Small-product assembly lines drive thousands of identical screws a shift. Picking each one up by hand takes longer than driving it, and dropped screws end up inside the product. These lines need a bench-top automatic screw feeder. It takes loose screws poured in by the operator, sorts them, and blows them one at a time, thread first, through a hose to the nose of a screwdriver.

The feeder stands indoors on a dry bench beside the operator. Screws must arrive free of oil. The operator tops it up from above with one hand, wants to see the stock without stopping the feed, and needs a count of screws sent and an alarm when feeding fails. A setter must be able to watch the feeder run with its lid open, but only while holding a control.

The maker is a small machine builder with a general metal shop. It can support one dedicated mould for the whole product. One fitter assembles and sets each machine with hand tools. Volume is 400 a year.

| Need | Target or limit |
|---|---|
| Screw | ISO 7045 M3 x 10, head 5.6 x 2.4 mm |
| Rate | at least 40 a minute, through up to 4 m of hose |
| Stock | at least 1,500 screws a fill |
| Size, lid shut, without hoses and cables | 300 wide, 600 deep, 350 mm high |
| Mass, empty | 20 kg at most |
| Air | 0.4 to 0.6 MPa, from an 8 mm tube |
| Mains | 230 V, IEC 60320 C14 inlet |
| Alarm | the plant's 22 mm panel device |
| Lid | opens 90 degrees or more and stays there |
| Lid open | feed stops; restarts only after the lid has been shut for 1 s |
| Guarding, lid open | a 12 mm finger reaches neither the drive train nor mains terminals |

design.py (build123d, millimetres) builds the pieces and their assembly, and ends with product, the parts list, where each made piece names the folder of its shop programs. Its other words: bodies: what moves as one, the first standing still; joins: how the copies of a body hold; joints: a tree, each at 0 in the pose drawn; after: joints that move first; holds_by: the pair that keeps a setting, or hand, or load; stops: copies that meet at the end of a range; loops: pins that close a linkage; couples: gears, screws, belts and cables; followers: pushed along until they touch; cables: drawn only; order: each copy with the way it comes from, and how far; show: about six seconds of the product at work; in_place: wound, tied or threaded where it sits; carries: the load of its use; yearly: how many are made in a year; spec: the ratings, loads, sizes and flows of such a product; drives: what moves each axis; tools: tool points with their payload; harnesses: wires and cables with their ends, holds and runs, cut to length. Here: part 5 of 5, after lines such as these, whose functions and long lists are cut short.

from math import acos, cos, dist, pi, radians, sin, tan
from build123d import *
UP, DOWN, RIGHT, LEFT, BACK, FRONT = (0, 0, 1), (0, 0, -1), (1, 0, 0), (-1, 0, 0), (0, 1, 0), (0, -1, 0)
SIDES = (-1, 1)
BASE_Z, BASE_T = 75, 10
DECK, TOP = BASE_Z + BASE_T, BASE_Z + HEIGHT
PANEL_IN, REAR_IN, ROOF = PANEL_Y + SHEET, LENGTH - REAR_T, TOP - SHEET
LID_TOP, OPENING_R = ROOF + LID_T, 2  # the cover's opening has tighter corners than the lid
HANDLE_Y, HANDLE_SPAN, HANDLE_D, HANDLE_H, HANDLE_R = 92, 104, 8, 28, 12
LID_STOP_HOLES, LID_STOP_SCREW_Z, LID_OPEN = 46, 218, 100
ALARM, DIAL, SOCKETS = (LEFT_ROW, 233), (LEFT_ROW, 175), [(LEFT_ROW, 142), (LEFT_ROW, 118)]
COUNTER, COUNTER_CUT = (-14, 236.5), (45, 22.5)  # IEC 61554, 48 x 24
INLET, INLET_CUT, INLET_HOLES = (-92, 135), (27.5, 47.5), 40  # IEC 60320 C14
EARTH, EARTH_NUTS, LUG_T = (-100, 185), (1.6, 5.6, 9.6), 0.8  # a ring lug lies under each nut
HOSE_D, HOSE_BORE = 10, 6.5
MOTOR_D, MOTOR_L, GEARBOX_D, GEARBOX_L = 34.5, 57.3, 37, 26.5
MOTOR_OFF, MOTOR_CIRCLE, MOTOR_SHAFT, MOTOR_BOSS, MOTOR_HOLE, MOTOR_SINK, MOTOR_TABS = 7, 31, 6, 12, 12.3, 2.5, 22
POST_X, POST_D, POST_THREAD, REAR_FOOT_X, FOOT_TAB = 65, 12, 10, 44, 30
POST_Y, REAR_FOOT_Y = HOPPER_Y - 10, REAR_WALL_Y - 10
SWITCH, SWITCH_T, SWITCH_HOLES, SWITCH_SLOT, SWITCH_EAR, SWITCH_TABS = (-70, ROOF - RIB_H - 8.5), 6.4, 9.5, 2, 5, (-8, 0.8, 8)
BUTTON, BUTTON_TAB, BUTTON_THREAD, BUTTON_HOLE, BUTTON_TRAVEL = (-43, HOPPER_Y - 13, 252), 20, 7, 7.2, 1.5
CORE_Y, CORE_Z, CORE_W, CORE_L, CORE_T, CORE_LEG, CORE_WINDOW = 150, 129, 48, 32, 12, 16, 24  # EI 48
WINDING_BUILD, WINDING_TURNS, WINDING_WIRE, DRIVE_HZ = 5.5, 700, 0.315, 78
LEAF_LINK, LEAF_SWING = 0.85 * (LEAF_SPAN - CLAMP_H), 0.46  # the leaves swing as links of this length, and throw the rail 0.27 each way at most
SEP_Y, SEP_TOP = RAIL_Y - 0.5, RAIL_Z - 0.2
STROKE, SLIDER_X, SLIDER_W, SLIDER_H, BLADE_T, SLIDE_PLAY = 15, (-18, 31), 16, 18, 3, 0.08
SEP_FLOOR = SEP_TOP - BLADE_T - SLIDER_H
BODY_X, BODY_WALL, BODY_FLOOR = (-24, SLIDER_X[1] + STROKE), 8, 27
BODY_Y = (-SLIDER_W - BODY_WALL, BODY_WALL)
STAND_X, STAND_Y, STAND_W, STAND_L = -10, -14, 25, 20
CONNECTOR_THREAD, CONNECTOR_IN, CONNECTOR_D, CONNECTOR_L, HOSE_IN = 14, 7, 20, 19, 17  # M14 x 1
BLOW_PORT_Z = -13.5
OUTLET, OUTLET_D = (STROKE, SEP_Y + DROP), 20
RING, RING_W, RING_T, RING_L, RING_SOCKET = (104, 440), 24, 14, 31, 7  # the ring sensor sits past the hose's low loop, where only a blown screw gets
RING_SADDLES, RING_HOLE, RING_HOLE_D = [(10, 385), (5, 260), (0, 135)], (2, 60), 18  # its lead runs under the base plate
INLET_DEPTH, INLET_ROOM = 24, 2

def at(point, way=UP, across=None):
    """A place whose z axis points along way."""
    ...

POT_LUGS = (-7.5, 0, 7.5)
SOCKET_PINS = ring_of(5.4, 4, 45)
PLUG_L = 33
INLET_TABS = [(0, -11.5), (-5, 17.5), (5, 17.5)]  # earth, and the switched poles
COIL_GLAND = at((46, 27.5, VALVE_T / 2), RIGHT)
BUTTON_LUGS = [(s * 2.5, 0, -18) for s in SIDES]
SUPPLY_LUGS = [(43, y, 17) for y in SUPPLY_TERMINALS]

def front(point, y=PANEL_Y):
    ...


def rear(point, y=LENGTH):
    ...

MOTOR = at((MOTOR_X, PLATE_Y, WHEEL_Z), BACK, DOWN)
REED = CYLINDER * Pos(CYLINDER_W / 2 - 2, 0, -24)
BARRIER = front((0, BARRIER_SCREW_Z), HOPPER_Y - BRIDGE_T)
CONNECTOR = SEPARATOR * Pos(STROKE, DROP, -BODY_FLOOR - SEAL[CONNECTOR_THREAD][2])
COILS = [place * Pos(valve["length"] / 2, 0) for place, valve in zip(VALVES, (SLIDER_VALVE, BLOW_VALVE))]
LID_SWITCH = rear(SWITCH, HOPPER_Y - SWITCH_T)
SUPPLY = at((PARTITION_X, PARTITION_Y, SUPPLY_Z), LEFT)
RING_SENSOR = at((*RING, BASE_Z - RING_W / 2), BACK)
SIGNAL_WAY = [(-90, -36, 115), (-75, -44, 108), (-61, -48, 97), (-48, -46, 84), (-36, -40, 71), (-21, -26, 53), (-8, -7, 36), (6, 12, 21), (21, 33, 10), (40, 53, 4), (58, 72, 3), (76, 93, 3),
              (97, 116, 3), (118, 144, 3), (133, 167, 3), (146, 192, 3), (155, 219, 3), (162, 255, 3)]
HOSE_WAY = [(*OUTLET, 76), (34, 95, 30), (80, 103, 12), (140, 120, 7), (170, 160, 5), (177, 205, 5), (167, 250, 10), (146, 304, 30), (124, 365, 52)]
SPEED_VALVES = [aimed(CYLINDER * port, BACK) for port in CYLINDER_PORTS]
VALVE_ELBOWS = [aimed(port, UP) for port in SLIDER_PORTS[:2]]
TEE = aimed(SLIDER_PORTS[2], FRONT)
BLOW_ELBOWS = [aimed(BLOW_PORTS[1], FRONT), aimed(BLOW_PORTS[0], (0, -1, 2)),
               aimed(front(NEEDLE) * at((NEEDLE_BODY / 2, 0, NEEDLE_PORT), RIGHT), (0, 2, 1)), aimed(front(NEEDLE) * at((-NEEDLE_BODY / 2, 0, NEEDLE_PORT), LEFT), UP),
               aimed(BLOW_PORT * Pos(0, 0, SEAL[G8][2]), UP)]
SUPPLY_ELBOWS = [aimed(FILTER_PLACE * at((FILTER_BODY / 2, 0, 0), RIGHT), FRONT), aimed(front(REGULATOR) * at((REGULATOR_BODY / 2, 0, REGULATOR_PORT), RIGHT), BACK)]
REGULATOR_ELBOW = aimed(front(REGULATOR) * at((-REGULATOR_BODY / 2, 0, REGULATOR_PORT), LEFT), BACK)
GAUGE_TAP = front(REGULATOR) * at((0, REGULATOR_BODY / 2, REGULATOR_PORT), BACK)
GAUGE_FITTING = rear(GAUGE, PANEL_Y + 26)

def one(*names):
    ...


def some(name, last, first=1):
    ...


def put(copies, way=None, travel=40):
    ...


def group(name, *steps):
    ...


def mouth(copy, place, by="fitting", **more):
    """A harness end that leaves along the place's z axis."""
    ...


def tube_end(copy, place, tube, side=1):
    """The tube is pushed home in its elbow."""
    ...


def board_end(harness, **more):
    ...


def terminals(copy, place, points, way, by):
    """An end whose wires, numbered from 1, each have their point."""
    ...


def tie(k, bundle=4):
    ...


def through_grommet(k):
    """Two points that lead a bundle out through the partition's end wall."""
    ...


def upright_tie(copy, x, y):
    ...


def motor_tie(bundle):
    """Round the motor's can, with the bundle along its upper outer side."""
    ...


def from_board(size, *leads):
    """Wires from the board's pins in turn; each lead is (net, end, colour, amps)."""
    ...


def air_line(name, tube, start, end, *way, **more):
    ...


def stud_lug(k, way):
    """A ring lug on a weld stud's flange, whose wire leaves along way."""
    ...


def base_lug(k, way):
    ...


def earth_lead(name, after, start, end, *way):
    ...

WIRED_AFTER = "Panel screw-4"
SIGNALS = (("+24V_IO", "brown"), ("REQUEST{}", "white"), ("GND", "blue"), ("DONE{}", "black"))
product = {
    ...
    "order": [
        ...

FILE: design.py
        put(["@electrics"], LEFT, 100), put(some("Partition screw", 2), UP),

        group("front panel", put(one("Front panel")), put(some("Panel stud", 2) + ["Bonding stud-3"], BACK), put(one("Alarm body", "Alarm lens"), FRONT, 60), put(one("Alarm nut"), BACK, 60),
              put(one("Potentiometer", "Potentiometer shaft"), BACK), put(one("Dial"), FRONT), put(one("Potentiometer nut"), FRONT),
              *[put([f"Socket shell-{k}", f"Socket insert-{k}"], BACK) for k in (1, 2)], put(some("Socket nut", 2), FRONT),
              put(one("Speed knob", "Knob cap"), FRONT), put(one("Knob screw"), UP, 15), put(one("Counter", "Counter display"), FRONT, 60),
              put(one("Gauge case", "Gauge dial", "Gauge pointer", "Gauge glass"), FRONT), put(some("Gauge screw", 3), FRONT), put(some("Gauge nut", 3), BACK), put(one("Gauge fitting"), BACK),
              group("needle", put(one("Needle")), put(one("Needle lock nut"), BACK)),
              group("needle valve", put(one("Needle valve")), put(["@needle"], FRONT), put(["Blow elbow-3"], RIGHT), put(["Blow elbow-4"], LEFT)), put(["@needle valve"], BACK), put(one("Needle valve nut"), FRONT),
              put(one("Regulator body", "Regulator bonnet", "Regulator knob"), BACK, 60), put(one("Regulator nut"), FRONT, 60),
              put(["Supply elbow-2"], RIGHT), put(one("Regulator elbow"), LEFT), put(one("Gauge tap"), UP, 20)),
        put(["@front panel"], FRONT, 80), put(some("Panel screw", 2), FRONT),
        group("rear panel", put(one("Rear panel")), put(some("Bonding stud", 2), FRONT), put(some("Hinge nut", 4) + some("Lid stop nut", 2) + some("Inlet nut", 2), FRONT), put(one("Earth stud"), BACK),
              put(one("Earth washer"), FRONT), *[put([nut], FRONT) for nut in some("Earth nut", len(EARTH_NUTS))], put(one("Mains inlet", "Mains rocker"), BACK), put(some("Inlet screw", 2), BACK),
              put(one("Lid stop"), BACK), put(some("Lid stop screw", 2), BACK), put(one("Grommet"), BACK),
              group("filter", put(one("Filter head", "Filter bowl")), put(one("Air inlet"), LEFT), put(["Supply elbow-1"], RIGHT)), put(["@filter"], BACK), put(some("Filter screw", 2), FRONT)),
        put(["@rear panel"], BACK, 60), put(some("Panel screw", 4, 3), BACK), put(["Bonding nut-3"], BACK, 10),

        group("cover", put(one("Lid ledge")), put(some("Ledge nut", 2) + some("Catch nut", 2), FRONT, 20), put(one("Cover"), UP, 220), put(["Bonding stud-4"], RIGHT),
              put(one("Catch housing", "Catch magnet"), BACK), put(some("Catch screw", 2), BACK)),
        put(["@cover"], UP, 220), put(some("Cover screw", 3), LEFT), put(some("Cover screw", 6, 4), RIGHT), put(some("Ledge screw", 2), BACK),
        {"put": some("Panel nut", 2), "path": [[0, 50, 0], [0, 0, 40]]},
        {"put": some("Bonding nut", 2), "path": [[0, -60, 0], [60, 0, 0], [0, 0, 70]]}, {"put": ["Bonding nut-4"], "path": [[70, 0, 0], [0, 0, 50]]},
        group("lid", put(one("Lid")), put(some("Hinge nut", 8, 5), FRONT), put(some("Lid rib", 2) + one("Lid bonding stud"), DOWN), put(["Bonding nut-5"], DOWN), put(one("Window frame"), UP), put(some("Frame screw", 4), DOWN), put(one("Pane"), UP),
              put(one("Handle"), UP), put(one("Strike plate"), DOWN), put(some("Handle screw", 2), DOWN), *[put([f"Hinge fixed leaf-{k}", f"Hinge lid leaf-{k}"], BACK) for k in (1, 2)], put(some("Hinge screw", 8, 5), BACK)),
        put(["@lid"], UP, 60), put(some("Hinge screw", 4), BACK),
        put(one("Signal plug"), FRONT),
    ],
    # Mains: 230 V 0.4 A from the C14 inlet, through its 2 A fuse and two-pole switch, to the supply; the links between pins, fuse and switch count as part of the inlet
    # Earth goes to a stud of its own on the rear panel, and from there to the supply and the base plate; cover, lid and front panel each have their lead.
    # 24 V 2.2 A from the supply to the control board, which switches the gear motor (1 A at stall), the winding (0.26 A), both valve coils (0.12 A each), alarm and counter.
    # The board reads light barrier, reed switch, ring sensor, lid switch and potentiometer; the two sockets carry request and status.
    # A request strokes the slider out and back; once the reed switch finds it home, the blow valve opens for its set time, and the ring sensor counts the screw as it leaves the machine.
    # If none comes, the blow goes on to clear the hose before the next stroke; a blocked stroke is withdrawn and tried again. Three failures sound the alarm.
    # The wheel rests while the light barrier finds the rail full; an open lid stops the motor, the rail and both valves.
    # With the lid open, the feeder runs only while the set-up button is held, so that brush, rail and speed valves can be watched and set.
    # Button and lid switch are both shrouded, so that nothing that leans on the hopper starts it.
    # Sensors and valve plugs have jacketed leads, listed here wire by wire
    # Air, 5 bar: filter, regulator, tee; from there by the 5/2 valve to the cylinder, and by the 3/2 valve and the needle valve to the nozzle.
    "harnesses": [
        air_line("Supply air", 8, tube_end("Supply elbow-1", SUPPLY_ELBOWS[0], 8), tube_end("Supply elbow-2", SUPPLY_ELBOWS[1], 8),
                 70, "plate tie", 64, "motor tie", 141, [113, 307, 140], "rear tie", 128, "front tie", 94,
                 holds={"plate tie": tie(9, 8), "motor tie": motor_tie(8), "rear tie": tie(3, 8), "front tie": tie(8, 8)}),
        air_line("Regulated air", 6, tube_end("Regulator elbow-1", REGULATOR_ELBOW, 6), tube_end("Tee-1", TEE, 6), 117),
        air_line("Blow supply", 6, tube_end("Tee-1", TEE, 6, -1), tube_end("Blow elbow-1", BLOW_ELBOWS[0], 6), 131),
        air_line("Blow air", 6, tube_end("Blow elbow-2", BLOW_ELBOWS[1], 6), tube_end("Blow elbow-3", BLOW_ELBOWS[2], 6), 325, [100, 255, 165], [104, 210, 200], [114, 150, 212], [115, 95, 203]),
        air_line("Nozzle air", 6, tube_end("Blow elbow-4", BLOW_ELBOWS[3], 6), tube_end("Blow elbow-5", BLOW_ELBOWS[4], 6), 150, [29, 45, 230]),
        air_line("Cylinder cap side", 4, tube_end("Valve elbow-1", VALVE_ELBOWS[0], 4), tube_end("Speed valve-2", SPEED_VALVES[1], 4), 150, [101, 150, 180]),
        air_line("Cylinder rod side", 4, tube_end("Valve elbow-2", VALVE_ELBOWS[1], 4), tube_end("Speed valve-1", SPEED_VALVES[0], 4), 150, [84, 152, 160], [62, 124, 198]),
        air_line("Gauge air", 4, mouth("Gauge tap-1", GAUGE_TAP * Pos(0, 0, 3)), mouth("Gauge fitting-1", GAUGE_FITTING * Pos(0, 0, 11)), 150, [77, 54, 185], [80, 76, 199], [80, 91, 217]),
        {"name": "Feed hose", "after": "Guide screw-1",
         "ends": {"feeder": mouth("Hose connector-1", CONNECTOR * at((0, 0, HOSE_IN - CONNECTOR_L), DOWN)), "driver": {"by": "open", "at": [111, 703, 100], "out": [0, -1, -0.25]}},
         "holds": {"tie": tie(10, HOSE_D)},
         "runs": [["feeder", 535, *map(list, HOSE_WAY), "tie", 284, "driver"]], "cables": [{"kind": "PU hose 10x6.5, dark grey", "d": HOSE_D, "from": "feeder", "to": "driver"}]},
        {"name": "Signal cable", "ends": {"plug": mouth("Socket shell-2", front(SOCKETS[1]) * Pos(0, 0, PLUG_L), "M12 4", drawn="Signal plug-1"), "driver": {"by": "open", "at": [167, 305, 3], "out": [-0.1, -1, 0]}},
         "runs": [["plug", 526, *map(list, SIGNAL_WAY), "driver"]],
         "cables": [{"kind": "4x0.25 cable, black", "d": 5, "from": "plug", "to": "driver", "cores": [[net.format(2), str(pin), str(pin), colour, 0.05] for pin, (net, colour) in enumerate(SIGNALS, 1)]}]},
        {"name": "Mains", "after": WIRED_AFTER,
         "ends": {**{name: mouth("Mains inlet-1", rear(INLET) * at((x, y, -INLET_DEPTH - 1), DOWN), "spade 4.8") for name, (x, y) in zip(("earth", "live", "neutral"), INLET_TABS)},
                  **{name: mouth("Earth stud-1", at((EARTH[0], REAR_IN - y + LUG_T, EARTH[1]), (s, 0, -2)), "ring M4", row=list(FRONT)) for name, y, s in zip(("case", "bond", "frame bond"), EARTH_NUTS, (*SIDES, 0))},
                  "frame": base_lug(1, BACK),
                  "supply": terminals("Power supply-1", SUPPLY, SUPPLY_LUGS[:3], RIGHT, "fork")},
         "holds": {"front tie": tie(1, 5), "rear tie": tie(2, 5)},
         "runs": [["live", 110, "rear tie"], ["neutral", 110, "rear tie"], ["bond", 150, [-96, 420, 166], [-106, 380, 135], "rear tie"],
                  {"via": ["rear tie", 77, "front tie", 130, [-104, 228, 128], *through_grommet(1)[::-1], "supply"], "cover": "sleeve"}, ["earth", 100, [-110, 402, 130], [-114, 432, 152], "case"],
                  ["frame bond", 130, [-105, 418, 168], [-117, 394, 130], "frame"]],
         "wires": [["L", "live.1", "supply.1", "0.75 mm2 brown", 0.4], ["N", "neutral.1", "supply.2", "0.75 mm2 blue", 0.4],
                   ["PE", "earth.1", "case.1", "0.75 mm2 green-yellow"], ["PE", "bond.1", "supply.3", "0.75 mm2 green-yellow"], ["PE", "frame bond.1", "frame.1", "0.75 mm2 green-yellow"]]},
        earth_lead("Front panel earth", WIRED_AFTER, base_lug(2, RIGHT), stud_lug(3, LEFT), 60),
        earth_lead("Cover earth", "Panel nut-1", stud_lug(1, UP), stud_lug(4, BACK), 65),
        earth_lead("Lid earth", "Panel nut-1", stud_lug(2, (3, 0, 4)), {**stud_lug(5, LEFT), "after": "Hinge screw-1"}, 72),
        {"name": "24 V", "after": WIRED_AFTER, "ends": {"board": board_end("24 V"), "supply": terminals("Power supply-1", SUPPLY, SUPPLY_LUGS[3:], RIGHT, "fork")},
         "runs": [{"via": ["board", 135, [-108, 176, 172], [-108, 182, 132], "supply"], "cover": "sleeve"}], "wires": from_board("AWG22", ("+24V_IN", "supply.2", "red", 2), ("GND", "supply.1", "black", 2))},
        {"name": "Drives", "after": WIRED_AFTER,
         "ends": {"board": board_end("Drives", fitted_in_place=True), "motor": terminals("Gear motor-1", MOTOR, [(s * MOTOR_TABS / 2, -MOTOR_OFF, -MOTOR_L - 5.7) for s in SIDES], DOWN, "solder"),
                  "winding": mouth("Winding-1", at((-CORE_LEG / 2 - WINDING_BUILD / 2, CORE_Y + CORE_WINDOW / 2, CORE_Z + CORE_T + WINDING_BUILD - 1), LEFT), "lead", row=list(BACK)),
                  "valve": mouth("Blow valve coil-1", COILS[1] * COIL_GLAND, "lead")},
         "holds": {"right tie": tie(4), "left tie": tie(5), "board tie": tie(12, 5), "post tie": upright_tie("Hopper post-2", POST_X, POST_Y + POST_D / 2 + 1.7)},
         "runs": [{"via": ["board", 75, [-96, 197, 208], "board tie", 145, [-69, 196, 140], [-76, 191, 114], *through_grommet(2), [-76, 228, 100], "left tie"], "cover": "sleeve"},
                  ["left tie", 68, "right tie", 65, [52, 227, 97], "post tie", 140, [74, 240, 134], [92, 295, 156], "motor"],
                  ["right tie", 110, [55, 226, 103], [80, 222, 96], [92, 210, 94], "valve"], ["left tie", 120, [-30, 215, 108], [-40, 180, 136], "winding"]],
         "wires": from_board("AWG24", ("+24V", "motor.1", "red", 1), ("MOTOR", "motor.2", "black", 1), ("COIL_A", "winding.1", "orange", 0.3), ("COIL_B", "winding.2", "grey", 0.3),
                             ("+24V", "valve.1", "red", 0.12), ("BLOW", "valve.2", "violet", 0.12))},
        {"name": "Separator", "after": WIRED_AFTER,
         "ends": {"board": board_end("Separator"), "valve": mouth("Slider valve coil-1", COILS[0] * COIL_GLAND, "lead"), "reed": mouth("Reed switch-1", REED * at((2.5, 0, -8), RIGHT), "lead"),
                  "ring": mouth("Ring sensor-1", RING_SENSOR * at((-RING_L - RING_SOCKET, 0, 0), LEFT), "M8 3")},
         "holds": {"right tie": tie(6), "left tie": tie(7), "board tie": tie(11, 4.5), "stand tie": upright_tie("Separator stand-1", 0, SEP_Y + STAND_Y - STAND_L / 2 - 1.7),
                   "rear tie": tie(13, 3), "middle tie": tie(14, 3), "front tie": tie(15, 3)},
         "runs": [["board", 65, [-94, 92, 190], "board tie", 110, [-80, 58, 120], "left tie", 47, "right tie"],
                  {"via": ["right tie", 140, [4, 50, 102], [*RING_HOLE, DECK + 3], [*RING_HOLE, BASE_Z - 3], [0, 85, 64], "front tie", 126, "middle tie", 126, "rear tie", 70, "ring"], "cover": "sleeve"},
                  ["right tie", 135, [35, 48, 92], [70, 74, 92], "valve"],
                  ["right tie", 60, [6, 52, 104], "stand tie", 135, [28, 78, 134], [70, 112, 148], "reed"]],
         "wires": from_board("AWG24", ("+24V", "valve.1", "red", 0.12), ("SLIDE", "valve.2", "violet", 0.12), ("REED", "reed.1", "white", 0.01), ("GND", "reed.2", "blue", 0.01),
                             ("+24V", "ring.1", "brown", 0.02), ("PASSED", "ring.4", "black", 0.01), ("GND", "ring.3", "blue", 0.02))},  # M8, IEC 61076-2-104
        {"name": "Hopper", "after": WIRED_AFTER,
         "ends": {"board": board_end("Hopper", fitted_in_place=True), "barrier": mouth("Light barrier-1", BARRIER * at((-20, 0, 5), LEFT), "lead"),
                  "switch": terminals("Lid switch-1", LID_SWITCH, [(x, -9, SWITCH_T / 2) for x in SWITCH_TABS[:2]], FRONT, "solder"),
                  "button": terminals("Set-up button-1", Pos(BUTTON), BUTTON_LUGS, DOWN, "solder")},
         "runs": [["board", 120, [-98, 192, 230], *through_grommet(3), [-62, 212, 210], "barrier"], ["board", 90, [-98, 192, 232], *through_grommet(3), [-76, 218, 222], "switch"], ["switch", 60, [-54, 218, 214], "button"]],
         "wires": from_board("AWG24", ("+24V", "barrier.1", "brown", 0.03), ("FULL", "barrier.2", "black", 0.01), ("GND", "barrier.3", "blue", 0.03),
                             ("LID", "switch.1", "white", 0.01), ("GND", "switch.2", "blue", 0.01))
                  + [["LID", "switch.1", "button.1", "AWG24 white", 0.01], ["GND", "switch.2", "button.2", "AWG24 blue", 0.01]]},
        {"name": "Alarm and counter", "after": WIRED_AFTER,
         "ends": {"board": board_end("Alarm and counter"), "alarm": terminals("Alarm body-1", front(ALARM), [(s * 5, 0, -38) for s in SIDES], DOWN, "ferrule"),
                  "counter": terminals("Counter-1", front(COUNTER), [(s * 4, 0, -48) for s in SIDES], DOWN, "ferrule")},
         "runs": [["board", 50, "alarm"], ["board", 120, [-88, 72, 244], [-62, 64, 244], [-35, 80, 240], "counter"]],
         "wires": from_board("AWG24", ("+24V", "alarm.1", "red", 0.02), ("ALARM", "alarm.2", "yellow", 0.02), ("+24V", "counter.1", "red", 0.01), ("COUNT", "counter.2", "grey", 0.01))},
        {"name": "Potentiometer", "after": WIRED_AFTER,
         "ends": {"board": board_end("Potentiometer"), "pot": terminals("Potentiometer-1", front(DIAL), [(x, -20, -6) for x in POT_LUGS], DOWN, "solder")}, "runs": [["board", 115, [-102, 65, 190], "pot"]],
         "wires": from_board("AWG24", ("GND", "pot.1", "blue", 0.001), ("SPEED", "pot.2", "white", 0.001), ("+5V", "pot.3", "orange", 0.001))},
        {"name": "Sockets", "after": WIRED_AFTER,
         "ends": {"board": board_end("Sockets"), **{f"socket {k}": terminals(f"Socket insert-{k}", front(p), [(x, y, -11.5) for x, y in SOCKET_PINS], DOWN, "solder") for k, p in enumerate(SOCKETS, 1)}},
         "runs": [["board", 110, [-106, 66, 170], "socket 1"], ["board", 135, [-112, 72, 160], "socket 2"]],
         "wires": from_board("AWG24", *[(net.format(k), f"socket {k}.{pin}", colour, 0.05) for k in (1, 2) for pin, (net, colour) in enumerate(SIGNALS, 1)])},
    ],
    "show": [
        {"move": {"mains switch": 18, "regulator knob": 360, "pointer": 135, "speed knob": 90}, "seconds": 0.5},
        {"move": {"lid": LID_OPEN}, "seconds": 1},
        {"move": {"button": BUTTON_TRAVEL}, "seconds": 0.2},
        *[{"move": {"wheel": 22.5 * k, "slider": STROKE * (k % 2), "front leaves": LEAF_SWING * (-1) ** k}, "seconds": 0.45, "steady": True} for k in range(1, 9)],
        {"move": {"button": 0, "front leaves": 0}, "seconds": 0.2},
        {"move": {"lid": 0}, "seconds": 1},
    ],
    "carries": [{"on": one("Hopper trough"), "newtons": 20}],
    "spec": {
        "size": [None, None, LID_TOP + HANDLE_H + HANDLE_D / 2],
        "grams": 16000,
        "volts": 230, "watts": 50,
        "mates": [["Front panel-1", "22 hole", list(front(ALARM).position), list(FRONT)], ["Filter head-1", "G1/4 port"], ["Air inlet-1", "push-in 8"]],
        "flows": [{"of": "air", "bar": 5, "in": [STROKE, SEP_Y + BODY_Y[0] + 3, SEP_FLOOR + BLOW_PORT_Z], "out": [*OUTLET, SEP_FLOOR - BODY_FLOOR - 2]}],
        "work": [{"drive": "slider", "by": "fluid", "out": "slider", "travel": STROKE, "newtons": 20, "rated": 75}],
    },
}
